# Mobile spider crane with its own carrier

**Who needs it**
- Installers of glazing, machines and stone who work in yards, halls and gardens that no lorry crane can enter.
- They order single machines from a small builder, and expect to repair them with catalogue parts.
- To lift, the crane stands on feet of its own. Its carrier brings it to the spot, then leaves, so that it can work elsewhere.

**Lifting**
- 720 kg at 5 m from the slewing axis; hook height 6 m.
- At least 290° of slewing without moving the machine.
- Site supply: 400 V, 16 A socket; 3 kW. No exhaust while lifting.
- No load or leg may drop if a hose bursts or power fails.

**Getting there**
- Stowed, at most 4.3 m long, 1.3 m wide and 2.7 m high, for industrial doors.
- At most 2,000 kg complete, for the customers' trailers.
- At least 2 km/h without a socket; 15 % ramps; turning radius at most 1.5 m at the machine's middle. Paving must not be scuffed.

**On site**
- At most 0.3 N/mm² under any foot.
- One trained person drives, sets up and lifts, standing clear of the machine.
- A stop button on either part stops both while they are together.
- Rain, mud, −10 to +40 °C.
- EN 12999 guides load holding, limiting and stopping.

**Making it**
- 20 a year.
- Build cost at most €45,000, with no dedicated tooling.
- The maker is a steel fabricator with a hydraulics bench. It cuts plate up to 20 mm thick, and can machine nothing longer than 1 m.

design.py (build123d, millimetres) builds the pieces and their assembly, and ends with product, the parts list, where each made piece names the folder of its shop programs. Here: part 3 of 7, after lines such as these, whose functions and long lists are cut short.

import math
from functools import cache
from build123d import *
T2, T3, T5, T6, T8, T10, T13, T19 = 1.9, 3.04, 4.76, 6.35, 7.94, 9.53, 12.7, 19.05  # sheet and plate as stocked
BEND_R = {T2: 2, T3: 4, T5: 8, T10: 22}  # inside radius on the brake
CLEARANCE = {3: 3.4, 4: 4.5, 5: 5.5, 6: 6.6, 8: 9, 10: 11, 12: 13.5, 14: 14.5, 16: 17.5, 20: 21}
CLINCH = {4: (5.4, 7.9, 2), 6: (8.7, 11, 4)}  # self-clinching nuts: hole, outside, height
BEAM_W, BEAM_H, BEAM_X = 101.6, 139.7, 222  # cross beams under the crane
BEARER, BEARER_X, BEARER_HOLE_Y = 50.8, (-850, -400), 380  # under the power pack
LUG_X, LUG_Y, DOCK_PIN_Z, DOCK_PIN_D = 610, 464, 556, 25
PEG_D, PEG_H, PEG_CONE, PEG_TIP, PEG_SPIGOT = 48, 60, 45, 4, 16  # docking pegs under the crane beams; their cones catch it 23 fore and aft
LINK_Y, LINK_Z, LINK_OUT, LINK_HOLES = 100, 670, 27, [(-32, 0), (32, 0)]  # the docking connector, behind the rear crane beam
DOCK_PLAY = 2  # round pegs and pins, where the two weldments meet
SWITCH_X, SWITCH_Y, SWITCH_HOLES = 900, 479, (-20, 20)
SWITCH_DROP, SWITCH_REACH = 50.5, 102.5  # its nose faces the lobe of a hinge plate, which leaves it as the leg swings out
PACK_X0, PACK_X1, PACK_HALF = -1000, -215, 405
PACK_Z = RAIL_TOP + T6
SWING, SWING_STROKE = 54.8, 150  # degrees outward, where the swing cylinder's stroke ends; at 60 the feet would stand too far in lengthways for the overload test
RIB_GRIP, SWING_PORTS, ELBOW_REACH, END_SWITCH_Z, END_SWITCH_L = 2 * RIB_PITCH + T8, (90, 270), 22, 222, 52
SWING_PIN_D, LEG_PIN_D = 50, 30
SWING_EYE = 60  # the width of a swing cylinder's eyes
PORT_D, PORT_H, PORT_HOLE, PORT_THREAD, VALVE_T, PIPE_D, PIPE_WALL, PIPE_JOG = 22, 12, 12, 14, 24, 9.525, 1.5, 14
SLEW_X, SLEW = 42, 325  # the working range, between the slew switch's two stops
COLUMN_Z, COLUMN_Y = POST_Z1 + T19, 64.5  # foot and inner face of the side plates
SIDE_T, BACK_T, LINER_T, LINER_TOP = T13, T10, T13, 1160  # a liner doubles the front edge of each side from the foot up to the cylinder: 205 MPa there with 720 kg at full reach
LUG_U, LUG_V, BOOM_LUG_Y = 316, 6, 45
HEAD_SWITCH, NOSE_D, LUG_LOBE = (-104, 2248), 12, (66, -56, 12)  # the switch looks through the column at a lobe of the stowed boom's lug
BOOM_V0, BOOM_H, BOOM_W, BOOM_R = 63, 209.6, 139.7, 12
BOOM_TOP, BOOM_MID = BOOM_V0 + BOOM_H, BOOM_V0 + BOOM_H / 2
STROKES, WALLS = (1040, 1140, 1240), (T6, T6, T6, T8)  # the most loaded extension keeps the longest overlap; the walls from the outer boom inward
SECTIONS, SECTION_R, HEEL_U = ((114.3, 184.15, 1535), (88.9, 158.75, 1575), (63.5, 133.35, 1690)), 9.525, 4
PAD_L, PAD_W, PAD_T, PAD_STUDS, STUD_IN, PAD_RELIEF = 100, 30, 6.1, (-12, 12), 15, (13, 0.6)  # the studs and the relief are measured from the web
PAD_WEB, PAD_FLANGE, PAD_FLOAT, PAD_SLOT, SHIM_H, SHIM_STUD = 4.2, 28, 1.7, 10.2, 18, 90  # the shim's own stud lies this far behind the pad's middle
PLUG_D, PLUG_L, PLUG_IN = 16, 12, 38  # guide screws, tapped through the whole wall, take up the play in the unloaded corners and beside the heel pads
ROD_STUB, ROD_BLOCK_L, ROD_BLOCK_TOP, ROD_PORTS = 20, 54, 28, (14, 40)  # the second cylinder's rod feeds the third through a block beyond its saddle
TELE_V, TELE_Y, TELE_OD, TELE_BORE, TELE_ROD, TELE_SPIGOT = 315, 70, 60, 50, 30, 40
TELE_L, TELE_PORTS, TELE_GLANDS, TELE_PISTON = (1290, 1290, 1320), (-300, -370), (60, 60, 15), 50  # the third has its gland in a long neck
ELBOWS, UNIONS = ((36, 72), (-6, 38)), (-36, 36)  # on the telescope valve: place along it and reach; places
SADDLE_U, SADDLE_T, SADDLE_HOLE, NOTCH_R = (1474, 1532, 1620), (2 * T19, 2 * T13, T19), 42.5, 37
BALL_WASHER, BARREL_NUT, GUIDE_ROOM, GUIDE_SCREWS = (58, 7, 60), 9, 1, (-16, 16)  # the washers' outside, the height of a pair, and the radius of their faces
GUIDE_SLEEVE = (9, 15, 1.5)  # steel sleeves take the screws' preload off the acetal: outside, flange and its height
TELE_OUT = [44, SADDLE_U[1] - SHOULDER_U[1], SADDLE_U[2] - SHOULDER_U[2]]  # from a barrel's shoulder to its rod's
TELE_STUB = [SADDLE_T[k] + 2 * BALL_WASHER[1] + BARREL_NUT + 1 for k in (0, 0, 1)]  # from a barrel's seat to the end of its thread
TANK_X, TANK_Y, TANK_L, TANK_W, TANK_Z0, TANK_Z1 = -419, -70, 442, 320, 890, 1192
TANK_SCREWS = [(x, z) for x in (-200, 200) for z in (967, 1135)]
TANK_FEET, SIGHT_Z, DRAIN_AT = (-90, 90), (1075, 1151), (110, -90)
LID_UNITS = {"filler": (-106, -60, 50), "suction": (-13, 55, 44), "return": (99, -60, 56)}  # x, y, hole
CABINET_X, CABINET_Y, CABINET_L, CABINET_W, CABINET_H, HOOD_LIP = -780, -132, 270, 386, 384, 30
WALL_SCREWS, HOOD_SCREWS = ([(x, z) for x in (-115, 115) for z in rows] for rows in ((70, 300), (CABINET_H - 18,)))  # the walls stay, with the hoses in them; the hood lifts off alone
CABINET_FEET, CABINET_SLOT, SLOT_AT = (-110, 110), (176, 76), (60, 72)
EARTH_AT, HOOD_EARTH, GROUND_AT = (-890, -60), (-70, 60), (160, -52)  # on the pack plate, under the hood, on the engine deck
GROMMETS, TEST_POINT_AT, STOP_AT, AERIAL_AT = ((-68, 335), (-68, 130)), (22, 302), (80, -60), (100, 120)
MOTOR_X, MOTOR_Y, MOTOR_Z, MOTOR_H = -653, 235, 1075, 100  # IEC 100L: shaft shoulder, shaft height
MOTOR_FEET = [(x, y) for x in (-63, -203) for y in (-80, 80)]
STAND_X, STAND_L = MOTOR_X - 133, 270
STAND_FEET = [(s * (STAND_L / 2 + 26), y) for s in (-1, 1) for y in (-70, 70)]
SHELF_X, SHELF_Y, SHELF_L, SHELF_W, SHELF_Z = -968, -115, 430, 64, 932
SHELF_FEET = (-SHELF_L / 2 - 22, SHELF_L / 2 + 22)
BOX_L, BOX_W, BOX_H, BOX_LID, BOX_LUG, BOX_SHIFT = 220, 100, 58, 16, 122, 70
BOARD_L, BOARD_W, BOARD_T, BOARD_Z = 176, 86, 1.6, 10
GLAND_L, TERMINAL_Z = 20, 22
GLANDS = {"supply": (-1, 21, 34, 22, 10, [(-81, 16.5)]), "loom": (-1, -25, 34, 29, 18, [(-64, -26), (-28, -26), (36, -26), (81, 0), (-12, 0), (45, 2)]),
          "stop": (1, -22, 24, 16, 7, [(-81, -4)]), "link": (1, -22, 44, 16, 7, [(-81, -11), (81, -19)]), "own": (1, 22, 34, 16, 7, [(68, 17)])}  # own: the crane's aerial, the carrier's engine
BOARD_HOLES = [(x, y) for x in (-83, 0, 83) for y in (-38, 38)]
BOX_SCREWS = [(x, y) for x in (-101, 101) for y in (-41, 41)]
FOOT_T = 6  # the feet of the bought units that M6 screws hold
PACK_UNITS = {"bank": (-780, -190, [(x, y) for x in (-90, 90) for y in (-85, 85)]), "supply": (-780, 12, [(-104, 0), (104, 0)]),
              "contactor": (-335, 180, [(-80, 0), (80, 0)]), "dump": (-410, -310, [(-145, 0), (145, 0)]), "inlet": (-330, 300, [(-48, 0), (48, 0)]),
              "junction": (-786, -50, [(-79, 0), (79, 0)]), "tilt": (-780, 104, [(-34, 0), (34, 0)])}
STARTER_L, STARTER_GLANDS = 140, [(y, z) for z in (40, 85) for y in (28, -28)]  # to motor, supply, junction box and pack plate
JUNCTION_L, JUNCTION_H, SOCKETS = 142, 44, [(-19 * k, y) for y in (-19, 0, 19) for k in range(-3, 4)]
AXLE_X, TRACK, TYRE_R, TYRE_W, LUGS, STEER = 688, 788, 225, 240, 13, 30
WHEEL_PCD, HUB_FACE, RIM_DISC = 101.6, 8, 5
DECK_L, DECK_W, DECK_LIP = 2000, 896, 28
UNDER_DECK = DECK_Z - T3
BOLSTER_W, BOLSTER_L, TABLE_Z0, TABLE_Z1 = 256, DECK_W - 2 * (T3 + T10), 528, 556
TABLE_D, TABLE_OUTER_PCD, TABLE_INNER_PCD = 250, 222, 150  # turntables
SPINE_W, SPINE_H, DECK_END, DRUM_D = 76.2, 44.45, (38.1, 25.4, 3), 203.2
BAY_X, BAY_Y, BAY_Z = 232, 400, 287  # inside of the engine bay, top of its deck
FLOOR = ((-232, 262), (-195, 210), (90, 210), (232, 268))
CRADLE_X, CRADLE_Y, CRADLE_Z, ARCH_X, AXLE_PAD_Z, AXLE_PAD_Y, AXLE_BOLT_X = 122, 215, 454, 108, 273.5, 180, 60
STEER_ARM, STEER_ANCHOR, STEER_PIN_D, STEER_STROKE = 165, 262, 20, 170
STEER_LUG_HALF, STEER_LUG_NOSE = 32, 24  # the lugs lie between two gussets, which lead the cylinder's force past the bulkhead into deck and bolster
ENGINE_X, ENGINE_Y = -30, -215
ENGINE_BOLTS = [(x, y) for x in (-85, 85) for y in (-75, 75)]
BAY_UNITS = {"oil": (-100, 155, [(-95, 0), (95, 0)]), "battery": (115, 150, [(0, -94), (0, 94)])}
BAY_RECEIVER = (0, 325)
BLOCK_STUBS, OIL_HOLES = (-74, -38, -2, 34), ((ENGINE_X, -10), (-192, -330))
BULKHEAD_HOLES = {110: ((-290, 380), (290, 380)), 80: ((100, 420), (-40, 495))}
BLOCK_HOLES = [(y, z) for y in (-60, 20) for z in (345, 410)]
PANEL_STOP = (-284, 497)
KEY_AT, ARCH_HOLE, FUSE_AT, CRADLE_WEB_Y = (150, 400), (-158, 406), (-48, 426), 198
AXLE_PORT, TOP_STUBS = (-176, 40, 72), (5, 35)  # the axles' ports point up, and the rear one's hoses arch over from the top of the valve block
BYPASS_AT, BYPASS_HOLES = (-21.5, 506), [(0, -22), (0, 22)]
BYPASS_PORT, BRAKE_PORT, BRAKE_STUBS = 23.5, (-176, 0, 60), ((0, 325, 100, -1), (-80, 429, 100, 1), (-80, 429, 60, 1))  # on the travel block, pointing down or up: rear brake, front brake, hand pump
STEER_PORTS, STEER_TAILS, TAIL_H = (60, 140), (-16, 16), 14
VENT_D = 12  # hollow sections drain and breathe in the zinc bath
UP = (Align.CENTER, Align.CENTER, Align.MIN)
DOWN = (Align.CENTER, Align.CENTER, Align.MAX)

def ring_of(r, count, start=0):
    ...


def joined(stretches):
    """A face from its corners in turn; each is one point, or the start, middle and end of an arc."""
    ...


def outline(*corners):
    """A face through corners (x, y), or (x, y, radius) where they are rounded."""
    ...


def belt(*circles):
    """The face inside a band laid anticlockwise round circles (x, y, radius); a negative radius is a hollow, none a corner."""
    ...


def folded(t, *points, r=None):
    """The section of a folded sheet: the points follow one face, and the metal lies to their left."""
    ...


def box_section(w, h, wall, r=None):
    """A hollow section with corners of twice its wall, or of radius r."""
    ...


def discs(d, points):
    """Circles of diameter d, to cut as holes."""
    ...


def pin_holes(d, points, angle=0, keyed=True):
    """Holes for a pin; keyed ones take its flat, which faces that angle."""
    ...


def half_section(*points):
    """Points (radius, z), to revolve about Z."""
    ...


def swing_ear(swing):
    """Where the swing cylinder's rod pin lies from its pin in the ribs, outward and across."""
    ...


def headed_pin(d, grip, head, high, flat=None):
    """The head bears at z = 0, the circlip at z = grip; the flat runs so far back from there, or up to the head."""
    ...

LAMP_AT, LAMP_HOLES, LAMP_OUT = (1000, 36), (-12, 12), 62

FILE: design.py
def make_pad_shim():
    with BuildPart() as shim:
        with BuildSketch():
            add(outline((-12, -SHIM_H / 2, 3), (SHIM_STUD + PAD_L / 2, -SHIM_H / 2, 3), (SHIM_STUD + PAD_L / 2, SHIM_H / 2, 3), (-12, SHIM_H / 2, 3)))
            Circle(PAD_SLOT / 2, mode=Mode.SUBTRACT)
        extrude(amount=T2)
    return shim.part


def make_guide_plug():
    """Its face, at z = 0, guides the next section; a hexagon key sets it."""
    with BuildPart() as plug:
        Cylinder(PLUG_D / 2, PLUG_L, align=UP)
        chamfer(plug.edges().filter_by(GeomType.CIRCLE), 0.6)
        with BuildSketch():
            RegularPolygon(3, 6, major_radius=False)
        extrude(amount=PLUG_L, mode=Mode.SUBTRACT)
    return plug.part


def guide_screws():
    """In the tail of a barrel; z points out."""
    return [Pos(x, 0, 0) * Rot(180, 0, 0) for x in GUIDE_SCREWS]


def telescope_barrel(k):
    """The gland's shoulder is at z = 0; the ports face +x. The first is held by a thread on its tail, the others on their necks."""
    r, s, b, length, gland = TELE_OD / 2, TELE_SPIGOT / 2, TELE_BORE / 2, TELE_L[k], -TELE_GLANDS[k]
    floor, neck, head = gland - TELE_PISTON - STROKES[k], (30, TELE_STUB[1], TELE_OUT[2] - 5)[k], min(gland + 10, -14)
    tail = [(0, -length - TELE_STUB[k]), (s, -length - TELE_STUB[k]), (s, -length)] if k == 0 else [(0, -length)]
    end = [(s, TELE_STUB[k]), (s - 1.5, TELE_STUB[k]), (s - 1.5, neck)] if k == 2 else [(s, neck)]
    with BuildPart() as barrel:
        revolve(half_section(*tail, (r, -length), (r, 0), (s, 0), *end, (TELE_ROD / 2 + 0.05, neck), (TELE_ROD / 2 + 0.05, gland), (b, gland), (b, floor), (0, floor)), Axis.Z)
        with Locations((r + 8, 0, sum(TELE_PORTS) / 2)):
            Box(24, 30, 110)
            if k:
                Cylinder(8, 56, rotation=(90, 0, 0))  # the cartridges of its own counterbalance valve
        with Locations((r + 8, 0, head), (r + 8, 0, 26 - length)):
            Box(24, 22, 24)
        with Locations((r + 12, 0, head)):
            Cylinder(5, length + head - 26, align=DOWN)
        with Locations(*[Pos(r + 20, 0, z) * Rot(0, 90, 0) for z in TELE_PORTS]):
            Hole(PORT_THREAD / 2, 12)
        if k:
            with Locations(*[Pos(0, 0, -length) * at for at in guide_screws()]):
                Hole(3, 13)  # M6
    return barrel.part


STUB_END = TELE_OUT[1] + SADDLE_T[1] + ROD_BLOCK_L + 22


def telescope_rod(k):
    """The second ends in a threaded stub with its two feeds, the others in a tapped hole."""
    b, z, out = TELE_BORE / 2 - 0.05, -TELE_GLANDS[k] - STROKES[k], TELE_OUT[k]
    r, end = (ROD_STUB / 2, STUB_END) if k == 1 else (8, out - 35)
    with BuildPart() as rod:
        revolve(half_section((0, z - TELE_PISTON), (b, z - TELE_PISTON), (b, z), (TELE_ROD / 2, z), (TELE_ROD / 2, out), (r, out), (r, end), (0, end)), Axis.Z)
    return rod.part


def ball_face(inside):
    """The ends and the middle of the curved face between a ball washer and its seat, from that radius outward."""
    outside, _, ball = BALL_WASHER
    rise = lambda r: ball - math.sqrt(ball * ball - r * r)
    return [Vector(r, 2 + rise(r) - rise(SADDLE_HOLE / 2)) for r in (inside, (inside + outside / 2) / 2, outside / 2)]


def make_seat_washer():
    """It lies on the saddle, at z = 0."""
    with BuildPart() as seat:
        revolve(Plane.XZ * joined([ball_face(SADDLE_HOLE / 2), [Vector(BALL_WASHER[0] / 2, 0)], [Vector(SADDLE_HOLE / 2, 0)]]), Axis.Z)
    return seat.part


def make_ball_washer():
    bore, high = TELE_SPIGOT / 2 + 0.1, BALL_WASHER[1]
    with BuildPart() as ball:
        revolve(Plane.XZ * joined([ball_face(bore), [Vector(BALL_WASHER[0] / 2, high)], [Vector(bore, high)]]), Axis.Z)
    return ball.part


def yoke_outline():
    """A foot on the boom's roof, a lip over each of its sides, and a way for each grease nipple."""
    x, roof, side = TELE_Y + 30, BOOM_TOP + GUIDE_ROOM / 2, BOOM_W / 2 + GUIDE_ROOM
    half = [(30, roof, 3), (30, roof + 14, 6.5), (side, roof + 14, 6.5), (side, roof - 36, 3), (side + 16, roof - 36, 6), (x, 280, 20), (x, TELE_V + 30, 26)]
    return outline(*half, *[(-p[0], *p[1:]) for p in half[::-1]])


def make_barrel_yoke():
    with BuildPart() as yoke:
        with BuildSketch():
            add(yoke_outline())
            add(discs(TELE_SPIGOT + 0.5, [(-TELE_Y, TELE_V)]) + discs(GUIDE_SLEEVE[0], [(TELE_Y, TELE_V + v) for v in GUIDE_SCREWS]), mode=Mode.SUBTRACT)
        extrude(amount=T19)
    return yoke.part


def shoe_outline():
    """Each hollow side takes a neighbouring barrel."""
    r, high = TELE_OD / 2 + GUIDE_ROOM, 24
    horn = TELE_Y - math.sqrt(r * r - (high - 2) ** 2)
    half = [[Vector(horn, -high)], [Vector(horn, 2 - high), Vector(TELE_Y - r, 0), Vector(horn, high - 2)], [Vector(horn, high)]]
    return Pos(0, TELE_V) * joined([*half, *[[-p for p in stretch] for stretch in half]])


def make_barrel_shoe():
    with BuildPart() as shoe:
        with BuildSketch():
            add(shoe_outline())
            add(discs(GUIDE_SLEEVE[0], [(0, TELE_V + v) for v in GUIDE_SCREWS]), mode=Mode.SUBTRACT)
        extrude(amount=T19)
    return shoe.part


def make_guide_sleeve():
    (d, flange, high), bore = GUIDE_SLEEVE, CLEARANCE[6] / 2
    with BuildPart() as sleeve:
        revolve(half_section((bore, -T19), (d / 2 - 0.1, -T19), (d / 2 - 0.1, 0), (flange / 2, 0), (flange / 2, high), (bore, high)), Axis.Z)
    return sleeve.part


def rod_ports():
    return [Pos(ROD_BLOCK_TOP, 0, z) * Rot(0, 90, 0) for z in ROD_PORTS]


def make_rod_block():
    with BuildPart() as block:
        with Locations((ROD_BLOCK_TOP, 0, 0)):
            Box(ROD_BLOCK_TOP + 18, 36, ROD_BLOCK_L, align=(Align.MAX, Align.CENTER, Align.MIN))
        chamfer(block.edges().filter_by(Axis.Z), 2)
        Hole(ROD_STUB / 2 + 0.05)
        with Locations(*rod_ports()):
            Hole(PORT_THREAD / 2, 12)
    return block.part


def valve_ports():
    """Two for the supply hoses on one side of the telescope valve, two to the next cylinder on the other; z points out."""
    return [Pos(s * 32, y, VALVE_T / 2) * Rot(0, s * 90, 0) for s, places in ((-1, [y for y, _ in ELBOWS]), (1, UNIONS)) for y in places]


def make_telescope_valve():
    with BuildPart() as valve:
        Box(64, 130, VALVE_T, align=UP)
        chamfer(valve.edges().filter_by(Axis.Z), 4)
        for s in (-1, 1):  # the cartridges of the counterbalance valves, with their caps
            end = Plane((14 * s, 65 * s, VALVE_T / 2), x_dir=(1, 0, 0), z_dir=(0, s, 0))
            with BuildSketch(end):
                RegularPolygon(11, 6, major_radius=False)
            extrude(amount=16)
            with Locations(end):
                Cylinder(7, 42, align=UP)
        with Locations(*[(0, z - sum(TELE_PORTS) / 2) for z in TELE_PORTS]):
            Hole(CLEARANCE[14] / 2)
        with Locations(*valve_ports()):
            Hole(PORT_THREAD / 2, 12)
    return valve.part


def hose_fitting(reach, elbow):
    """It screws into a port at z = 0; the hose leaves along z, or along -y from an elbow."""
    with BuildPart() as fitting:
        Cylinder(PORT_THREAD / 2, 10, align=DOWN)
        Cylinder(8, reach + 8 * elbow, align=UP)
        with BuildSketch():
            RegularPolygon(9.5, 6, major_radius=False)
        extrude(amount=12)
        if elbow:
            with Locations(Pos(0, 0, reach) * Rot(90, 0, 0)):
                Cylinder(7.5, 26, align=UP)
    return fitting.part


def make_hook():
    with BuildPart() as hook:
        with Locations(Rot(90, 0, 0)):
            Cylinder(24, SECTIONS[2][0] - 1)
        Cylinder(13, 66, align=DOWN)
        with Locations((0, 0, -44)):
            Cylinder(20, 18)
        with BuildLine(Plane.XZ):
            Spline((0, -60), (-18, -88), (-34, -122), (0, -156), (35, -128), (41, -102), tangents=((0, -1), (0.3, 1)))
        with BuildSketch(Plane.XY.offset(-60)):
            Circle(12)
        sweep()
        extrude(Plane.XZ * outline((6, -64), (9, -60), (38, -104), (35, -107)), amount=6, both=True)  # latch
        with Locations(Rot(90, 0, 0)):
            Hole(LEG_PIN_D / 2 + 0.2)
    return hook.part


def switch_case(high):
    """Its head points along +x and its cable gland the other way; the screws bear at z = 24."""
    with BuildPart() as switch:
        with Locations((0, 0, high)):
            Box(62, 28, 28, align=DOWN)
        fillet(switch.edges().filter_by(Axis.X), 3)
        Box(56, 16, high - 10, align=UP)
        with Locations(Pos(-46, 0, high - 14) * Rot(0, 90, 0)):
            Cylinder(9, 92, align=UP)
        with Locations(*[(x, 0, high) for x in SWITCH_HOLES]):
            CounterBoreHole(CLEARANCE[6] / 2, 5.5, high - 24)
    return switch.part


def make_leg_switch():
    with BuildPart() as switch:
        add(switch_case(SWITCH_DROP + 14))
        with Locations(Pos(40, 0, SWITCH_DROP) * Rot(0, 90, 0)):
            Cylinder(9, SWITCH_REACH - 40, align=UP)
    return switch.part


def make_boom_switch():
    with BuildPart() as switch:
        add(switch_case(30))
        Cylinder(NOSE_D / 2, T8 + SIDE_T + COLUMN_Y - BOOM_LUG_Y - T13 - 2, align=DOWN)  # ends 2 short of the lug
    return switch.part


def make_lamp_base():
    with BuildPart() as base:
        Cylinder(28, 24, align=UP)
        with Locations((LAMP_OUT / 2, 0, 0)):
            Box(LAMP_OUT, 44, 8, align=UP)
        with Locations((LAMP_OUT - FOOT_T / 2, 0, -12)):
            Box(FOOT_T, 44, 24)
        with Locations(*[Pos(LAMP_OUT, y, -14) * Rot(0, 90, 0) for y in LAMP_HOLES]):
            Hole(CLEARANCE[6] / 2, 10)
    return base.part


def make_lamp_lens():
    with BuildPart() as lens:
        revolve(half_section((0, 24), (27, 24), (24, 98, 12), (0, 98)), Axis.Z)
    return lens.part


# ================================================================ power pack
def pack_holes():
    """The M6 holes for the feet that stand on the pack plate."""
    return [*[(TANK_X + x, TANK_Y + s * (TANK_W / 2 + 24)) for s in (-1, 1) for x in TANK_FEET],
            *[(CABINET_X + s * (CABINET_L / 2 + 17), CABINET_Y + y) for s in (-1, 1) for y in CABINET_FEET],
            *[(SHELF_X, SHELF_Y + y) for y in SHELF_FEET], *[(STAND_X + x, MOTOR_Y + y) for x, y in STAND_FEET],
            *[(x0 + x, y0 + y) for x0, y0, holes in PACK_UNITS.values() for x, y in holes]]


def make_pack_plate():
    with BuildPart() as plate:
        with BuildSketch():
            with Locations(((PACK_X0 + PACK_X1) / 2, 0)):
                RectangleRounded(PACK_X1 - PACK_X0, 2 * PACK_HALF, 20)
            with Locations((TANK_X - 10, TANK_Y)):
                RectangleRounded(350, 290, 30, mode=Mode.SUBTRACT)  # for the cables and the tank's drain
            with Locations((STAND_X, MOTOR_Y)):
                RectangleRounded(190, 200, 30, mode=Mode.SUBTRACT)
            with Locations((TANK_X - 96, MOTOR_Y + 25)):
                RectangleRounded(148, 200, 30, mode=Mode.SUBTRACT)
            add(discs(6, [*pack_holes(), EARTH_AT]) + discs(CLEARANCE[6], [(x, s * BEARER_HOLE_Y) for x in BEARER_X for s in (-1, 1)]), mode=Mode.SUBTRACT)
        extrude(amount=T6)
    return plate.part


TANK_INSIDE = TANK_W / 2 - 15  # half the shell's width


def make_tank_shell():
    with BuildPart() as shell:
        extrude(Plane.YZ * folded(T3, (-TANK_INSIDE, TANK_Z1), (-TANK_INSIDE, TANK_Z0), (TANK_INSIDE, TANK_Z0)), amount=TANK_L / 2 - T3, both=True)
        with Locations(*[Pos(0, -TANK_INSIDE, z) * Rot(90, 0, 0) for z in SIGHT_Z]):
            Hole(CLEARANCE[10] / 2, 5)  # for the sight glass
        with Locations((*DRAIN_AT, TANK_Z0)):
            Hole(PORT_HOLE / 2, 5)
    return shell.part


def make_tank_back():
    with BuildPart() as back:
        Box(TANK_L - 2 * T3, TANK_Z1 - TANK_Z0 - T3, T3, align=(Align.CENTER, Align.MIN, Align.MIN))
    return back.part


def make_tank_end():
    x, y = TANK_L / 2, TANK_W / 2
    with BuildPart() as end:
        extrude(Plane.XY.offset(TANK_Z0 - 6) * folded(T3, (x - 36, -y), (x, -y), (x, y), (x - 36, y)), amount=TANK_Z1 - TANK_Z0 + 6)
        with Locations(*[Pos(x, 0, z) * Rot(90, 0, 0) for x, z in TANK_SCREWS if x > 0]):
            Cylinder(CLINCH[6][0] / 2, TANK_W, mode=Mode.SUBTRACT)
    return end.part


def lid_screws():
    return [(x + s * (d / 2 + 14), y) for x, y, d in LID_UNITS.values() for s in (-1, 1)]


def make_tank_lid():
    with BuildPart() as lid:
        with BuildSketch():
            RectangleRounded(TANK_L, TANK_W, 7)
            add([discs(d + 1, [(x, y)])[0] for x, y, d in LID_UNITS.values()] + discs(6, lid_screws()), mode=Mode.SUBTRACT)  # M6
        extrude(amount=T6)
    return lid.part


def make_tank_panel():
    """Carries the tank at front and back; z is the floor's."""
    y, x = -TANK_W / 2 - T3, TANK_L / 2 - 7
    with BuildPart() as panel:
        extrude(Plane.YZ * folded(T3, (y - 34, PACK_Z), (y + T3, PACK_Z), (y + T3, TANK_Z0)), amount=120, both=True)
        with BuildSketch(Plane.XZ.offset(-y - T3)):
            add(outline((-x, TANK_Z0, 6), (x, TANK_Z0, 6), (x, TANK_Z1 - 3, 6), (-x, TANK_Z1 - 3, 6)))
            with Locations((0, sum(SIGHT_Z) / 2)):
                SlotOverall(112, 32, rotation=90, mode=Mode.SUBTRACT)
            add(discs(CLEARANCE[6], TANK_SCREWS), mode=Mode.SUBTRACT)
        extrude(amount=T3)
        with Locations(*[(x, -TANK_W / 2 - 24, PACK_Z) for x in TANK_FEET]):
            Cylinder(CLEARANCE[6] / 2, T3, align=UP, mode=Mode.SUBTRACT)
    return panel.part


def lid_unit(name, profile):
    """A unit that hangs through the tank's lid on a two-hole flange."""
    d = LID_UNITS[name][2]
    with BuildPart() as unit:
        with BuildSketch():
            add(belt((d / 2 + 14, 0, 9), (0, 0, d / 2 + 6), (-d / 2 - 14, 0, 9), (0, -0.01, d / 2 + 6)))
            add(discs(CLEARANCE[6], [(s * (d / 2 + 14), 0) for s in (-1, 1)]), mode=Mode.SUBTRACT)
        extrude(amount=FOOT_T)
        revolve(half_section(*profile), Axis.Z)
    return unit.part


def make_filler():
    with BuildPart() as filler:
        add(lid_unit("filler", [(0, -90), (25, -90), (25, 18), (33, 18), (33, 54, 6), (0, 58)]))
        with Locations((0, 0, 36)):
            with PolarLocations(34, 10):
                Cylinder(3.5, 26, mode=Mode.SUBTRACT)
    return filler.part


def make_suction_filter():
    with BuildPart() as head:
        add(lid_unit("suction", [(0, -280), (22, -280), (22, -190), (12, -190), (12, 0), (26, 0), (26, 52, 5), (0, 52)]))
        with Locations((0, 0, 36)):
            Box(100, 30, 36)
        with Locations(*[(s * 36, 0, 6) for s in (-1, 1)]):
            Cylinder(8, 60, align=UP, mode=Mode.SUBTRACT)
        with Locations(Pos(0, 0, 32) * Rot(-90, 0, 0)):
            Cylinder(15, 50, align=UP)
    return head.part


def make_return_filter():
    with BuildPart() as head:
        add(lid_unit("return", [(0, -170), (28, -170), (28, 6), (34, 6), (34, 52), (36, 52), (36, 62), (20, 68), (0, 68)]))
        with Locations(Pos(0, 0, 32) * Rot(90, 0, 0)):
            Cylinder(14, 52, align=UP)
            Cylinder(10, 130, align=UP)
        with Locations((0, -122, 32)):
            Cylinder(10, 74, align=DOWN)
    return head.part


def make_sight_glass():
    with BuildPart() as glass:
        with BuildSketch():
            SlotOverall(104, 26, rotation=90)
            add(discs(CLEARANCE[10], [(0, z - sum(SIGHT_Z) / 2) for z in SIGHT_Z]), mode=Mode.SUBTRACT)
        extrude(amount=20)
    return glass.part


def make_sight_glass_bolt():
    """The oil reaches the glass through it."""
    with BuildPart() as bolt:
        with BuildSketch():
            RegularPolygon(8.5, 6, major_radius=False)
        extrude(amount=5)
        Cylinder(5, 34, align=DOWN)
        Cylinder(2, 34, align=DOWN, mode=Mode.SUBTRACT)
    return bolt.part


def make_drain_plug():
    """DIN 908 M14 x 1.5."""
    with BuildPart() as plug:
        Cylinder(9.5, 3, align=UP)
        Cylinder(PORT_THREAD / 2, 12, align=DOWN)
        with BuildSketch(Plane.XY.offset(3)):
            RegularPolygon(3, 6, major_radius=False)
        extrude(amount=-7, mode=Mode.SUBTRACT)
    return plug.part


def make_cabinet_side():
    x, y = CABINET_L / 2, CABINET_W / 2 - T2
    with BuildPart() as side:
        extrude(Plane.XY.offset(12) * folded(T2, (x - 32, -y), (x, -y), (x, y), (x - 32, y)), amount=CABINET_H - 18)
        extrude(Plane.XZ * folded(T2, (x - T2, 14), (x - T2, 0), (x + 28, 0)), amount=130, both=True)
        with BuildSketch(Plane.YZ.offset(x)):
            with Locations(SLOT_AT):
                SlotOverall(*CABINET_SLOT)  # hoses and cables pass here
            with Locations(*[(0, 250 + 20 * k) for k in range(5)]):
                SlotOverall(160, 7)  # vents
        extrude(amount=-T2, mode=Mode.SUBTRACT)
        with Locations(*[Pos(u, 0, z) * Rot(90, 0, 0) for u, z in WALL_SCREWS + HOOD_SCREWS if u > 0]):
            Cylinder(CLINCH[4][0] / 2, CABINET_W, mode=Mode.SUBTRACT)
        with Locations(*[(x + 17, v, 0) for v in CABINET_FEET]):
            Cylinder(CLEARANCE[6] / 2, T2, align=UP, mode=Mode.SUBTRACT)
    return side.part


def make_slot_edging():
    """Rubber edge trim round a slot in the cabinet's side."""
    length, high = CABINET_SLOT
    with BuildPart() as trim:
        for z0, z1, lip in ((-T2 - 2, -T2, 2), (-T2, 0, 0), (0, 2, 6)):
            with BuildSketch(Plane.XY.offset(z0)):
                SlotOverall(length + lip, high + lip)
                SlotOverall(length - 4.4, high - 4.4, mode=Mode.SUBTRACT)
            extrude(amount=z1 - z0)
    return trim.part


def make_cabinet_hood():
    """Its front lip laps over the wall, and leaves the upper grommet free."""
    y, lip = CABINET_W / 2, CABINET_H - HOOD_LIP
    with BuildPart() as hood:
        extrude(Plane.YZ * folded(T2, (y, lip), (y, CABINET_H), (-y - T2, CABINET_H), (-y - T2, lip)), amount=CABINET_L / 2, both=True)
        with Locations(*[Pos(x, 0, z) * Rot(90, 0, 0) for x, z in HOOD_SCREWS]):
            Hole(CLEARANCE[4] / 2)
        with Locations(Pos(GROMMETS[0][0], -y - T2, GROMMETS[0][1]) * Rot(90, 0, 0)):
            Hole(35, 5)
        with Locations((*STOP_AT, CABINET_H), (*AERIAL_AT, CABINET_H)):
            Hole(11.15, 5)  # 22 mm panel holes: stop button, aerial
        with Locations((*HOOD_EARTH, CABINET_H)):
            Hole(3, 5)  # for the flush earth stud
    return hood.part


def make_cabinet_front():
    with BuildPart() as front:
        with BuildSketch():
            with Locations((0, CABINET_H / 2)):
                Rectangle(CABINET_L, CABINET_H - 12)
            add(discs(CLEARANCE[4], WALL_SCREWS + HOOD_SCREWS) + discs(60, GROMMETS) + discs(22.3, [TEST_POINT_AT]), mode=Mode.SUBTRACT)
        extrude(amount=T2)
    return front.part


def make_cabinet_back():
    with BuildPart() as back:
        with BuildSketch():
            with Locations((0, 6)):
                Rectangle(CABINET_L, CABINET_H - HOOD_LIP - 7, align=(Align.CENTER, Align.MIN))
            add(discs(CLEARANCE[4], WALL_SCREWS), mode=Mode.SUBTRACT)
        extrude(amount=T2)
    return back.part


LUG_T = 0.8


def ring_lug(barrel):
    """An M6 cable lug; the lead leaves along x."""
    with BuildPart() as lug:
        with BuildSketch():
            add(belt((0, 0, 6), (12, 0, barrel / 2 - 0.5)))
            Circle(3.2, mode=Mode.SUBTRACT)
        extrude(amount=LUG_T)
        with Locations(Pos(11, 0, barrel / 2) * Rot(0, 90, 0)):
            Cylinder(barrel / 2 - 0.05, 10.5, align=UP)
    return lug.part


def make_motor_stand():
    x, h = STAND_L / 2, MOTOR_Z - MOTOR_H - PACK_Z
    with BuildPart() as stand:
        extrude(Plane.XZ * folded(T5, (-x - 38, 0), (-x + T5, 0), (-x + T5, h - T5), (x - T5, h - T5), (x - T5, 0), (x + 38, 0)), amount=100, both=True)
        with Locations(*[(MOTOR_X - STAND_X + u, v) for u, v in MOTOR_FEET]):
            Hole(CLEARANCE[10] / 2)
        with Locations(*STAND_FEET):
            Hole(CLEARANCE[6] / 2)
    return stand.part

def make_pump_motor():
    """Along x from the shaft's shoulder, with its feet below."""
    with BuildPart() as motor:
        with Locations(Rot(0, -90, 0)):
            Cylinder(84, 226, align=UP)
            Cylinder(98, 14, align=UP)
        with Locations(*[Rot(a, 0, 0) * Pos(-125, 0, 88) for a in range(-120, 121, 15)]):
            Box(190, 4, 16)
        with Locations((-133, 0, -MOTOR_H)):
            Box(176, 196, 16, align=UP)
            Box(150, 110, 40, align=UP)
        with Locations((-90, 112, 0)):
            Box(105, 70, 105)
        add(Rot(0, 90, 0) * crane_pump())
        with Locations(Pos(-226, 0, 0) * Rot(0, -90, 0)):
            Cylinder(84, 20, align=UP)
        with Locations(*[(x, y, -MOTOR_H) for x, y in MOTOR_FEET]):
            Cylinder(5, 16, align=UP, mode=Mode.SUBTRACT)
    return motor.part


def make_motor_cowl():
    with BuildPart() as cowl:
        revolve(half_section((83.98, 226), (90, 226), (90, 312, 10), (0, 312), (0, 304), (83.98, 304)), Axis.Z)
        with Locations((0, 0, 312)):
            with PolarLocations(52, 16):
                Box(46, 8, 20, mode=Mode.SUBTRACT)
    return cowl.part


def crane_pump():
    """Bell housing and gear pump, with a port to each side."""
    with BuildPart() as pump:
        revolve(half_section((0, 0), (80, 0), (80, 12), (66, 14), (52, 100), (0, 100)), Axis.Z)
        with BuildSketch(Plane.XY.offset(100)):
            RectangleRounded(100, 84, 18)
        extrude(amount=96)
        with Locations(Pos(0, 0, 150) * Rot(90, 0, 0)):
            Cylinder(15, 116)
    return pump.part


def make_receiver_shelf():
    y, h = SHELF_L / 2, SHELF_Z - PACK_Z
    with BuildPart() as shelf:
        extrude(Plane.YZ * folded(T3, (-y - 34, 0), (-y + T3, 0), (-y + T3, h - T3), (y - T3, h - T3), (y - T3, 0), (y + 34, 0)), amount=SHELF_W / 2, both=True)
        with BuildSketch(Plane.XZ):
            with Locations((0, 56)):
                SlotOverall(70, 30, rotation=90)
            with Locations((0, 118)):
                SlotOverall(44, 24)
        extrude(amount=y, both=True, mode=Mode.SUBTRACT)
        with Locations(*[(0, v) for v in SHELF_FEET]):
            Hole(CLEARANCE[6] / 2)
        with Locations(*[(0, BOX_SHIFT + s * BOX_LUG, h) for s in (-1, 1)]):
            Hole(CLINCH[6][0] / 2, 5)
    return shelf.part


def make_receiver_box():
    with BuildPart() as box:
        with BuildSketch():
            RectangleRounded(BOX_L, BOX_W, 8)
        extrude(amount=BOX_H)
        with BuildSketch(Plane.XY.offset(3)):
            RectangleRounded(BOX_L - 6, BOX_W - 6, 5)
            with Locations(*[(x * 1.02, y * 1.05) for x, y in BOX_SCREWS]):
                Rectangle(16, 16, mode=Mode.SUBTRACT)
        extrude(amount=BOX_H, mode=Mode.SUBTRACT)
        with Locations(*[(s * (BOX_LUG - 3), 0, 0) for s in (-1, 1)]):
            Box(22, 24, FOOT_T, align=UP)
        with Locations(*BOARD_HOLES):
            Cylinder(3.5, BOARD_Z, align=UP)
        for end, y, z, outside, bore, _ in GLANDS.values():
            with Locations(Pos(end * BOX_L / 2, y, z) * Rot(0, end * 90, 0)):
                Cylinder(outside / 2, GLAND_L, align=UP)
                Cylinder(bore / 2, 2 * GLAND_L + 4, mode=Mode.SUBTRACT)
        for d, deep, places in ((3, 7, [(x, y, BOARD_Z) for x, y in BOARD_HOLES]), (4, 12, [(x, y, BOX_H) for x, y in BOX_SCREWS]), (CLEARANCE[6], FOOT_T, [(s * BOX_LUG, 0, FOOT_T) for s in (-1, 1)])):
            with Locations(*places):
                Cylinder(d / 2, deep, align=DOWN, mode=Mode.SUBTRACT)
    return box.part


def make_receiver_lid():
    with BuildPart() as lid:
        with BuildSketch():
            RectangleRounded(BOX_L, BOX_W, 8)
        extrude(amount=BOX_LID)
        fillet(lid.edges().group_by(Axis.Z)[-1], 3)
        Box(BOX_L - 34, BOX_W - 8, BOX_LID - 3, align=UP, mode=Mode.SUBTRACT)
        with Locations(*[(x, y, BOX_LID) for x, y in BOX_SCREWS]):
            CounterBoreHole(CLEARANCE[4] / 2, 4, BOX_LID - 8)
    return lid.part


def make_relay_board():
    with BuildPart() as board:
        with BuildSketch():
            Rectangle(BOARD_L, BOARD_W)
            add(discs(3.2, BOARD_HOLES), mode=Mode.SUBTRACT)
        extrude(amount=BOARD_T)
    return board.part


def footed(holes, length, width, high, r=4):
    """The case of a bought unit, on a foot with screw holes."""
    with BuildPart() as unit:
        with BuildSketch():
            Rectangle(max(length, 2 * max(x for x, _ in holes) + 18), max(width, 2 * max(y for _, y in holes) + 18))
            add(discs(CLEARANCE[6], holes), mode=Mode.SUBTRACT)
        extrude(amount=FOOT_T)
        with BuildSketch():
            RectangleRounded(length, width, r)
        extrude(amount=high)
    return unit.part


def make_valve_bank():
    with BuildPart() as bank:
        add(footed(PACK_UNITS["bank"][2], 80, 188, 110))
        for y in range(-78, 79, 26):
            with Locations(Pos(0, y, 60) * Rot(0, 90, 0)):
                Cylinder(12, 140)  # a proportional solenoid at each end of each spool
                Cylinder(6, 156)  # and its push knob, to work it by hand
            with Locations((-20, y, 110), (20, y, 110)):
                Cylinder(9, 22, align=UP)
    return bank.part


def make_power_supply():
    """Potted in its ribbed case, with moulded-in leads."""
    with BuildPart() as supply:
        add(footed(PACK_UNITS["supply"][2], 190, 50, 115))
        with Locations(*[(0, y, 115) for y in range(-16, 17, 8)]):
            Box(190, 4, 6, mode=Mode.SUBTRACT)
    return supply.part


def make_contactor():
    """The starter in its sealed box, with the main switch on the lid and a gland for each cable."""
    with BuildPart() as contactor:
        add(footed(PACK_UNITS["contactor"][2], STARTER_L, 90, 120, 8))
        with Locations((0, 0, 120)):
            Cylinder(26, 8, align=UP)
            Box(48, 12, 24, align=UP)
        with Locations(*[Pos(-STARTER_L / 2, y, z) * Rot(0, -90, 0) for y, z in STARTER_GLANDS], Pos(5, 45, 43) * Rot(-90, 0, 0)):
            Cylinder(11, 16, align=UP)
    return contactor.part


def make_junction_box():
    """A keyed M12 socket on top for each lead; glands for the looms from the receiver and to the valve bank."""
    with BuildPart() as box:
        add(footed(PACK_UNITS["junction"][2], JUNCTION_L, 62, JUNCTION_H))
        with Locations(*[(x, y, JUNCTION_H) for x, y in SOCKETS]):
            Cylinder(7.5, 14, align=UP)
        with Locations(Pos(-JUNCTION_L / 2, 18, 24) * Rot(0, -90, 0), Pos(-50, -31, 24) * Rot(90, 0, 0)):
            Cylinder(13, 4, align=UP)
    return box.part


def make_tilt_switch():
    return footed(PACK_UNITS["tilt"][2], 50, 40, 30)


def make_dump_valve():
    with BuildPart() as block:
        add(footed(PACK_UNITS["dump"][2], 270, 56, 104))
        with Locations(*[Pos(x, 0, 70) * Rot(90, 0, 0) for x in (-90, 0, 60)]):
            Cylinder(14, 42, align=UP)
    return block.part


def make_mains_inlet():
    with BuildPart() as inlet:
        add(footed(PACK_UNITS["inlet"][2], 76, 90, 80, 8))
        with Locations(Pos(0, 45, 44) * Rot(-90, 0, 0)):
            Cylinder(32, 46, align=UP)
            Cylinder(28, 46, align=UP, mode=Mode.SUBTRACT)
            with PolarLocations(13, 5):
                Cylinder(2.5, 34, align=UP)
    return inlet.part


def panel_unit(profile):
    """A unit for a 22 mm panel hole: its collar bears at z = 0, its thread lies below."""
    with BuildPart() as unit:
        revolve(half_section((0, -24), (11, -24), (11, 0), *profile), Axis.Z)
    return unit.part


def make_stop_collar():
    return panel_unit([(20, 0), (20, 16), (14, 20), (0, 20)])


def make_stop_head():
    with BuildPart() as head:
        revolve(half_section((0, 20), (12, 20), (17, 25), (17, 38, 5), (0, 41)), Axis.Z)
    return head.part


def make_aerial():
    return panel_unit([(14, 0), (14, 8), (6, 14), (3, 125), (0, 125)])


def make_test_point():
    return panel_unit([(16, 0), (16, 8), (10, 8), (10, 22), (13, 22), (13, 40), (0, 40)])


def make_fuse_holder():
    return panel_unit([(16, 0), (16, 6), (11, 6), (11, 24), (0, 24)])


def make_isolator():
    with BuildPart() as key:
        add(panel_unit([(22, 0), (22, 8), (12, 10), (12, 40), (0, 40)]))
        extrude(Plane.XY.offset(28) * belt((62, -22, 8), (0, 0, 14)), amount=12)
    return key.part


# ================================================================ carrier
def table_screws(pcd):
    return ring_of(pcd / 2, 6, 30)


LINK_X = SLEW_X - BEAM_X - BEAM_W / 2 - LINK_OUT


def make_deck():
    y = DECK_W / 2
    with BuildPart() as deck:
        extrude(Plane.YZ * folded(T3, (y, -DECK_LIP), (y, 0), (-y, 0), (-y, -DECK_LIP)), amount=DECK_L / 2, both=True)
        with BuildSketch():
            with Locations((0, -219), (0, 219)):
                RectangleRounded(2 * BAY_X - 16, 354, 12)  # hatches over engine, tank and battery
            add(discs(22, [(s * AXLE_X + u, v) for s in (-1, 1) for u, v in table_screws(TABLE_OUTER_PCD)]) + discs(PEG_SPIGOT, [(SLEW_X + s * BEAM_X, 0) for s in (-1, 1)]))
            add(discs(22.3, [(LINK_X, LINK_Y)]))
        extrude(amount=-T3, mode=Mode.SUBTRACT)
    return deck.part


def make_deck_end():
    with BuildPart() as tube:
        extrude(Plane.YZ * box_section(*DECK_END), amount=BOLSTER_L / 2, both=True)
    return tube.part


def make_spine():
    with BuildPart() as tube:
        extrude(Plane.YZ * box_section(SPINE_W, SPINE_H, T5), amount=AXLE_X - BOLSTER_W / 2, both=True)
        with Locations(*[(s * (AXLE_X - BOLSTER_W / 2 - 20), y, -SPINE_H / 2) for s in (-1, 1) for y in (-18, 18)]):
            Cylinder(VENT_D / 2, T5, align=UP, mode=Mode.SUBTRACT)
    return tube.part


def make_bolster():
    x, h = BOLSTER_W / 2, UNDER_DECK - TABLE_Z1
    with BuildPart() as bolster:
        extrude(Plane.XZ * folded(T5, (-x, h), (-x, 0), (x, 0), (x, h)), amount=BOLSTER_L / 2, both=True)
        with BuildSketch():
            add(discs(CLEARANCE[10], table_screws(TABLE_OUTER_PCD)) + discs(100, [(0, 0)]))
            with Locations(*[(LUG_X - AXLE_X, s * BOLSTER_L / 2) for s in (-1, 1)]):
                RectangleRounded(36, 36, 6)  # clears the docking pin
        extrude(amount=T5, mode=Mode.SUBTRACT)
    return bolster.part


def make_dock_block():
    with BuildPart() as block:
        with BuildSketch():
            add(outline((445, 526, 8), (670, 526, 20), (690, 597), (445, 597)))
            add(discs(DOCK_PIN_D + DOCK_PLAY, [(LUG_X, DOCK_PIN_Z)]), mode=Mode.SUBTRACT)
            with Locations((487, 556), (522, 556)):
                SlotOverall(22, 10, mode=Mode.SUBTRACT)
        extrude(amount=T10)
    return block.part


def make_bulkhead():
    x, under = SPINE_W / 2 + 0.3, UNDER_DECK - SPINE_H
    with BuildPart() as plate:
        with BuildSketch():
            add(outline((-BAY_Y, BAY_Z - 15), (BAY_Y, BAY_Z - 15), (BAY_Y, UNDER_DECK), (x, UNDER_DECK), (x, under), (-x, under), (-x, UNDER_DECK), (-BAY_Y, UNDER_DECK)))
            add(discs(CLEARANCE[8], BLOCK_HOLES) + [hole for d, places in BULKHEAD_HOLES.items() for hole in discs(d, places)], mode=Mode.SUBTRACT)
        extrude(amount=T5)
    return plate.part


def bay_holes():
    """The M6 holes for the feet that stand on the engine deck."""
    return [*[(x0 + x, y0 + y) for x0, y0, holes in BAY_UNITS.values() for x, y in holes], *[(BAY_RECEIVER[0] + s * BOX_LUG, BAY_RECEIVER[1]) for s in (-1, 1)]]


def engine_bolts():
    return [(ENGINE_X + x, ENGINE_Y + y) for x, y in ENGINE_BOLTS]


def make_engine_deck():
    with BuildPart() as plate:
        with BuildSketch():
            Rectangle(2 * BAY_X, 2 * BAY_Y)
            add(discs(6, [*bay_holes(), GROUND_AT]) + discs(CLEARANCE[8], engine_bolts()) + discs(140, [(ENGINE_X, ENGINE_Y)]) + discs(60, OIL_HOLES), mode=Mode.SUBTRACT)
            with Locations(*[unit[:2] for unit in BAY_UNITS.values()]):
                RectangleRounded(100, 130, 20, mode=Mode.SUBTRACT)
        extrude(amount=T6)
    return plate.part


def make_engine_guard():
    x = BAY_X + T5
    with BuildPart() as guard:
        with BuildSketch():
            add(outline((-x, 258, 10), (-198, 205, 10), (92, 205, 20), (x, 263, 6), (x, 538), (-100, 538, 6), (-135, 500, 8), (-190, 500, 8), (-222, 538, 4), (-x, 538)))
            add(outline((-226, 474, 6), (-226, 425, 10), (-160, BAY_Z + 2, 12), (226, BAY_Z + 2, 6), (226, 474, 6)), mode=Mode.SUBTRACT)
            add(discs(17, [(u, 508) for u in range(-92, 200, 47)]) + discs(6, [(BYPASS_AT[0] + u, BYPASS_AT[1] + v) for u, v in BYPASS_HOLES]), mode=Mode.SUBTRACT)  # M6
        extrude(amount=T5)
    return guard.part


def make_guard_floor():
    with BuildPart() as floor:
        extrude(Plane.XZ * folded(T2, *FLOOR), amount=BAY_Y, both=True)
        with Locations(*[(x, y, FLOOR[1][1]) for x, y in engine_bolts()]):
            Cylinder(12, T2, align=UP, mode=Mode.SUBTRACT)  # to reach the engine's screws
    return floor.part


def make_stop_panel():
    with BuildPart() as panel:
        with BuildSketch():
            add(outline((-330, 432, 8), (-BAY_X - T5, 432), (-BAY_X - T5, 534), (-330, 534, 8)))
            add(discs(22.3, [PANEL_STOP]) + discs(10, [(-268, 452)]), mode=Mode.SUBTRACT)
        extrude(amount=T3)
    return panel.part


def make_steering_lug():
    with BuildPart() as lug:
        with BuildSketch():
            with Locations((STEER_LUG_NOSE, 0)):
                Rectangle(STEER_ANCHOR + STEER_LUG_NOSE - BAY_X - T5, 2 * STEER_LUG_HALF, align=(Align.MAX, Align.CENTER))
            add(pin_holes(STEER_PIN_D, [(0, 0)], 90), mode=Mode.SUBTRACT)
        extrude(amount=T8)
    return lug.part


def make_steering_gusset():
    """Under the deck, from the bulkhead to the bolster; its upper corners are snipped for the seams and the zinc."""
    root, nose, end, snip = BAY_X + T5, STEER_ANCHOR + STEER_LUG_NOSE + 6, AXLE_X - BOLSTER_W / 2, 10
    with BuildPart() as gusset:
        extrude(outline((root, CRADLE_Z - 6), (nose, CRADLE_Z - 6, 5), (nose, TABLE_Z1 - 6, 30), (end, TABLE_Z1 + BEND_R[T5] + T5), (end, UNDER_DECK - snip), (end - snip, UNDER_DECK),
                        (root + snip, UNDER_DECK), (root, UNDER_DECK - snip)), amount=T8)
    return gusset.part


def make_steering_pin():
    return headed_pin(STEER_PIN_D, TABLE_Z0 - CRADLE_Z, 28.575, 4)


def cradle_outline():
    return outline((CRADLE_X, CRADLE_Y), (-CRADLE_X, CRADLE_Y), (-CRADLE_X, -CRADLE_Y, 16), (CRADLE_X, -CRADLE_Y, 16))


def make_cradle_top():
    with BuildPart() as plate:
        with BuildSketch():
            add(cradle_outline())
            add(discs(CLEARANCE[10], table_screws(TABLE_INNER_PCD)) + discs(90, [(0, 0)]) + pin_holes(STEER_PIN_D, [(0, -STEER_ARM)], 90), mode=Mode.SUBTRACT)
        extrude(amount=T8)
    return plate.part


def make_cradle_plate():
    with BuildPart() as plate:
        with BuildSketch():
            add(cradle_outline())
            add(discs(180, [(0, 0)]) + pin_holes(STEER_PIN_D, [(0, -STEER_ARM)], 90), mode=Mode.SUBTRACT)
        extrude(amount=T8)
    return plate.part


def make_cradle_drum():
    with BuildPart() as drum:
        Cylinder(DRUM_D / 2, TABLE_Z0 - CRADLE_Z - 2 * T8, align=UP)
        Hole(DRUM_D / 2 - T5)
    return drum.part


def make_cradle_side():
    with BuildPart() as side:
        with BuildSketch():
            add(outline((-98, 390, 12), (98, 390, 12), (CRADLE_X, TABLE_Z0 - 2, 4), (-CRADLE_X, TABLE_Z0 - 2, 4)))
            add(discs(44, [(0, 484)]) + discs(30, [(-72, 482), (72, 482)]) + discs(9, [(x, 508) for x in (-102, -42, 42, 102)]), mode=Mode.SUBTRACT)
        extrude(amount=T5)
    return side.part


def make_cradle_arch():
    z = AXLE_PAD_Z + T13
    half = [(92, 398, 30), (AXLE_PAD_Y - 28, z + 24, 20), (AXLE_PAD_Y - 28, z), (CRADLE_Y - 4, z), (CRADLE_Y - 4, CRADLE_Z)]
    with BuildPart() as arch:
        with BuildSketch():
            add(outline(*half, *[(-p[0], *p[1:]) for p in half[::-1]]))
            add(discs(54, [ARCH_HOLE]) + discs(22.3, [(s * FUSE_AT[0], FUSE_AT[1]) for s in (-1, 1)]) + discs(22.3, [KEY_AT]), mode=Mode.SUBTRACT)
        extrude(amount=T6)
    return arch.part


def make_cradle_web():
    """Ties the two arches over an axle seat, against driving and kerb forces."""
    z = AXLE_PAD_Z + T13
    with BuildPart() as web:
        with BuildSketch():
            add(outline((-ARCH_X, z), (ARCH_X, z), (ARCH_X, CRADLE_Z), (-ARCH_X, CRADLE_Z)))
            add(discs(80, [(0, (z + CRADLE_Z) / 2)]), mode=Mode.SUBTRACT)
        extrude(amount=T5)
    return web.part


def make_axle_seat():
    with BuildPart() as seat:
        with BuildSketch():
            RectangleRounded(2 * CRADLE_X, 74, 8)
            add(discs(12, [(-AXLE_BOLT_X, 0), (AXLE_BOLT_X, 0)]), mode=Mode.SUBTRACT)  # M12
        extrude(amount=T13)
    return seat.part


def make_turntable_outer():
    with BuildPart() as ring:
        revolve(half_section((95, 4), (TABLE_D / 2, 4), (TABLE_D / 2, 28), (95, 28), (95, 19), (100, 14), (95, 9)), Axis.Z)
        with Locations(*[(x, y, 28) for x, y in table_screws(TABLE_OUTER_PCD)]):
            Hole(5, 18)
    return ring.part


def make_turntable_inner():
    with BuildPart() as ring:
        revolve(half_section((55, 0), (94.9, 0), (94.9, 9), (99.9, 14), (94.9, 19), (94.9, 24), (55, 24)), Axis.Z)
        with Locations(*table_screws(TABLE_INNER_PCD)):
            Cylinder(5, 18, align=UP, mode=Mode.SUBTRACT)
    return ring.part


STEER_MID = AXLE_X - STEER_ANCHOR
STEER_EYE = TABLE_Z0 - CRADLE_Z - 2 * T8 - 1


SMALL_CLOSED, SMALL_PORT = STEER_MID - STEER_STROKE / 2, 38  # steering and swing cylinders: between the pins, and the ports' faces


def small_barrel(eye, ports, mouth=84 + STEER_STROKE):
    """Along z from its pin, which lies along y."""
    end = SMALL_CLOSED - 32
    with BuildPart() as barrel:
        with Locations(Rot(90, 0, 0)):
            Cylinder(19, eye)
        revolve(half_section((0, 12), (16, 12), (25, 26), (25, end), (12.55, end), (12.55, mouth), (20, mouth), (20, 48), (0, 48)), Axis.Z)
        with Locations(*[Pos(SMALL_PORT, 0, z) * Rot(0, 90, 0) for z in ports]):
            Cylinder(11, 16, align=DOWN)
            Cylinder(PORT_THREAD / 2, 12, align=DOWN, mode=Mode.SUBTRACT)
        with Locations(Rot(90, 0, 0)):
            Hole(STEER_PIN_D / 2 + 0.05)
    return barrel.part


def small_rod(eye, length):
    z = 50 + length - SMALL_CLOSED
    with BuildPart() as rod:
        revolve(half_section((0, z), (19.95, z), (19.95, z + 32), (12.5, z + 32), (12.5, length), (0, length)), Axis.Z)
        with Locations(Pos(0, 0, length) * Rot(90, 0, 0)):
            Cylinder(19, eye)
            Hole(STEER_PIN_D / 2 + 0.05)
    return rod.part


def make_steering_barrel():
    return small_barrel(STEER_EYE, STEER_PORTS)


def make_steering_rod():
    return small_rod(STEER_EYE, STEER_MID)


def make_steering_bypass():
    """Two banjo bolts hold it on the cylinder's ports; its needle joins them, and the hoses end on its tails."""
    with BuildPart() as block:
        Box(116, 30, VALVE_T, align=UP)
        chamfer(block.edges().filter_by(Axis.Z), 3)
        with Locations(*[(z - sum(STEER_PORTS) / 2, 0) for z in STEER_PORTS]):
            Hole(CLEARANCE[14] / 2)
        with Locations(*[(x, 0, VALVE_T) for x in STEER_TAILS]):
            Cylinder(6.5, TAIL_H, align=UP)
        with Locations(Pos(0, 0, VALVE_T / 2) * Rot(90, 0, 0)):
            Cylinder(5, 26, align=UP)
            with Locations((0, 0, 26)):
                Cylinder(11, 12, align=UP)
    return block.part


def make_swing_barrel():
    with BuildPart() as barrel:
        add(small_barrel(SWING_EYE, SWING_PORTS, 82 + SWING_STROKE))  # the piston meets the gland there, and stops the leg
        with Locations(Pos(23, 0, END_SWITCH_Z) * Rot(0, 90, 0)):
            Cylinder(8, END_SWITCH_L - 23, align=UP)  # sees the piston when the leg is swung right out
    return barrel.part


def make_swing_rod():
    return small_rod(SWING_EYE, math.hypot(*swing_ear(0)))


AXLE_END = TRACK / 2 - 8


def make_axle():
    """About the wheels' axis, y: ribbed trumpets, differential case and the motor's hump."""
    with BuildPart() as axle:
        with BuildSketch(Plane.XZ):
            add(outline((-150, -90, 50), (-60, -128, 50), (126, -128, 60), (126, 118, 60), (30, 160, 50), (-150, 130, 50)))
        extrude(amount=84, both=True)
        fillet(axle.edges().filter_by(Plane.XZ), 20)
        with BuildSketch(Plane.XZ):
            add(outline((-158, -96, 56), (-62, -136, 56), (134, -136, 66), (134, 124, 66), (32, 168, 56), (-158, 137, 56)))
        extrude(amount=9, both=True)
        with Locations(Rot(90, 0, 0)):
            Cylinder(33, 2 * AXLE_END)
            with Locations((0, 0, 84), (0, 0, -84)):
                Sphere(62)
            with Locations((0, 0, AXLE_END - 25), (0, 0, 25 - AXLE_END)):
                Cylinder(47, 50)
            for angle in (0, 45, 90, 135):
                Box(90, 7, 2 * AXLE_END - 20, rotation=(0, 0, angle))
        with Locations(*[(0, s * AXLE_PAD_Y, AXLE_PAD_Z - TYRE_R) for s in (-1, 1)]):
            Box(160, 64, 16, align=DOWN)
            with Locations((-AXLE_BOLT_X, 0), (AXLE_BOLT_X, 0)):
                Cylinder(CLEARANCE[12] / 2, 16, align=DOWN, mode=Mode.SUBTRACT)
        with Locations(*[Pos(-150, y, 40) * Rot(0, -90, 0) for y in (-40, 40)]):
            Cylinder(13, 40)
        with Locations(*[(AXLE_PORT[0], s * AXLE_PORT[1], 26) for s in (-1, 1)]):
            Cylinder(11, AXLE_PORT[2] - 26, align=UP)
        with Locations(Pos(*BRAKE_PORT) * Rot(0, 90, 0)):
            Cylinder(8, 30, align=UP)
        for s in (-1, 1):
            with Locations(Pos(0, s * AXLE_END, 0) * Rot(s * 90, 0, 0)):
                Cylinder(17.55, 200, align=UP, mode=Mode.SUBTRACT)
                with Locations((0, 0, 30)):
                    Cylinder(24.1, 12.2, mode=Mode.SUBTRACT)
    return axle.part


def make_half_shaft():
    """z points outward from the tyre's middle plane."""
    end = AXLE_END - TRACK / 2
    with BuildPart() as shaft:
        revolve(half_section((0, end - 198), (17.5, end - 198), (17.5, end - 36), (24, end - 36), (24, end - 24), (17.5, end - 24), (17.5, end + 2), (68, end + 2), (68, HUB_FACE),
                             (29.9, HUB_FACE), (29.9, HUB_FACE + 14), (22, HUB_FACE + 14), (22, HUB_FACE), (0, HUB_FACE)), Axis.Z)
        with Locations(*[(x, y, HUB_FACE) for x, y in ring_of(WHEEL_PCD / 2, 4, 45)]):
            Hole(6, 14)
    return shaft.part


def make_rim():
    """7.00 x 8, four holes on 101.6."""
    z0, z1 = HUB_FACE, HUB_FACE + RIM_DISC
    with BuildPart() as rim:
        revolve(half_section((30, z0), (84, z0), (84, -30), (97, -50), (97, -93), (119, -96), (119, -90), (101, -88), (101, -48), (88, -28), (88, 36), (101, 52), (101, 88), (119, 90),
                             (119, 96), (110, 96), (97, 88), (97, 54), (84, 38), (84, z1 + 8), (74, z1), (30, z1)), Axis.Z)
        with Locations(*ring_of(WHEEL_PCD / 2, 4, 45)):
            Hole(CLEARANCE[12] / 2)
        with Locations(Pos(0, 92, 46) * Rot(40, 0, 0)):
            Cylinder(4.5, 34, align=UP)  # valve
    return rim.part


def make_tyre():
    """18 x 9.50-8 with chevron lugs."""
    w, tread = TYRE_W / 2, TYRE_R - 13

    def carcass(r, half):
        side = [(101, 88), (119, 90), (150, half, 50), (r - 9, half - 2, 34), (r, 30, 200)]
        return half_section(*side, *[(p[0], -p[1], *p[2:]) for p in side[::-1]])

    with BuildPart() as lugs:
        for s in (1, -1):
            with PolarLocations(TYRE_R - 15, LUGS, 90 * (s - 1) / LUGS):
                with Locations(Pos(0, 0, s * 56) * Rot(s * 42, 0, 0)):
                    Box(70, 17, 180)
        revolve(carcass(TYRE_R, w - 1), Axis.Z, mode=Mode.INTERSECT)
    with BuildPart() as tyre:
        revolve(carcass(tread, w), Axis.Z)
        add(lugs.part)
        revolve(half_section((100, -76), (150, 14 - w, 30), (tread - 16, 16 - w, 24), (tread - 16, w - 16, 24), (150, w - 14, 30), (100, 76)), Axis.Z, mode=Mode.SUBTRACT)
    return tyre.part


def make_crankcase():
    """The crankshaft stands on z; the cylinder points along +x."""
    with BuildPart() as case:
        with BuildSketch():
            RectangleRounded(216, 190, 24)
        extrude(amount=162)
        with Locations(Pos(100, 10, 92) * Rot(0, 90, 0)):
            Cylinder(46, 140, align=UP)
        with Locations(*[(x, 10, 92) for x in range(120, 221, 12)]):
            Box(3, 130, 124)
        with Locations((-110, -102, 50), (-72, -112, 96)):
            Cylinder(24, 74)
        with Locations(*ENGINE_BOLTS):
            Cylinder(4, 18, align=UP, mode=Mode.SUBTRACT)
    return case.part


def make_engine_shroud():
    with BuildPart() as shroud:
        with BuildSketch(Plane.XY.offset(162)):
            add(belt((10, -10, 158), (200, -110, 36), (200, 110, 36)))
        extrude(amount=116)
        fillet(shroud.edges().group_by(Axis.Z)[-1], 22)
        with Locations((10, -10, 278)):
            with PolarLocations(70, 18):
                Box(60, 7, 10, mode=Mode.SUBTRACT)
    return shroud.part


def make_silencer():
    with BuildPart() as silencer:
        with Locations((166, -134, 78)):
            Box(166, 78, 140)
        fillet(silencer.edges(), 12)
        with Locations(Pos(174, -55, 92) * Rot(90, 0, 0)):
            Cylinder(16, 44, align=UP)
        with Locations(Pos(172, -173, 108) * Rot(90, 0, 0)):
            Cylinder(30, 8)
            Cylinder(14, 40, mode=Mode.SUBTRACT)
        with Locations(*[(x, -173, z) for x in (116, 166, 216) for z in (26, 42, 58)]):
            Box(34, 10, 6, mode=Mode.SUBTRACT)
    return silencer.part


def make_starter():
    with BuildPart() as starter:
        with Locations((0, -128, 6)):
            Cylinder(33, 116, align=UP)
            Cylinder(26, 156, align=UP)
    return starter.part


def make_fuel_tank():
    with BuildPart() as tank:
        with Locations((-10, 128, 86)):
            Box(300, 66, 150)
        fillet(tank.edges(), 14)
    return tank.part


def make_travel_pump():
    with BuildPart() as pump:
        with BuildSketch():
            RectangleRounded(100, 84, 18)
        extrude(amount=-66)
        with Locations(Pos(0, 0, -38) * Rot(90, 0, 0)):
            Cylinder(15, 112)
    return pump.part
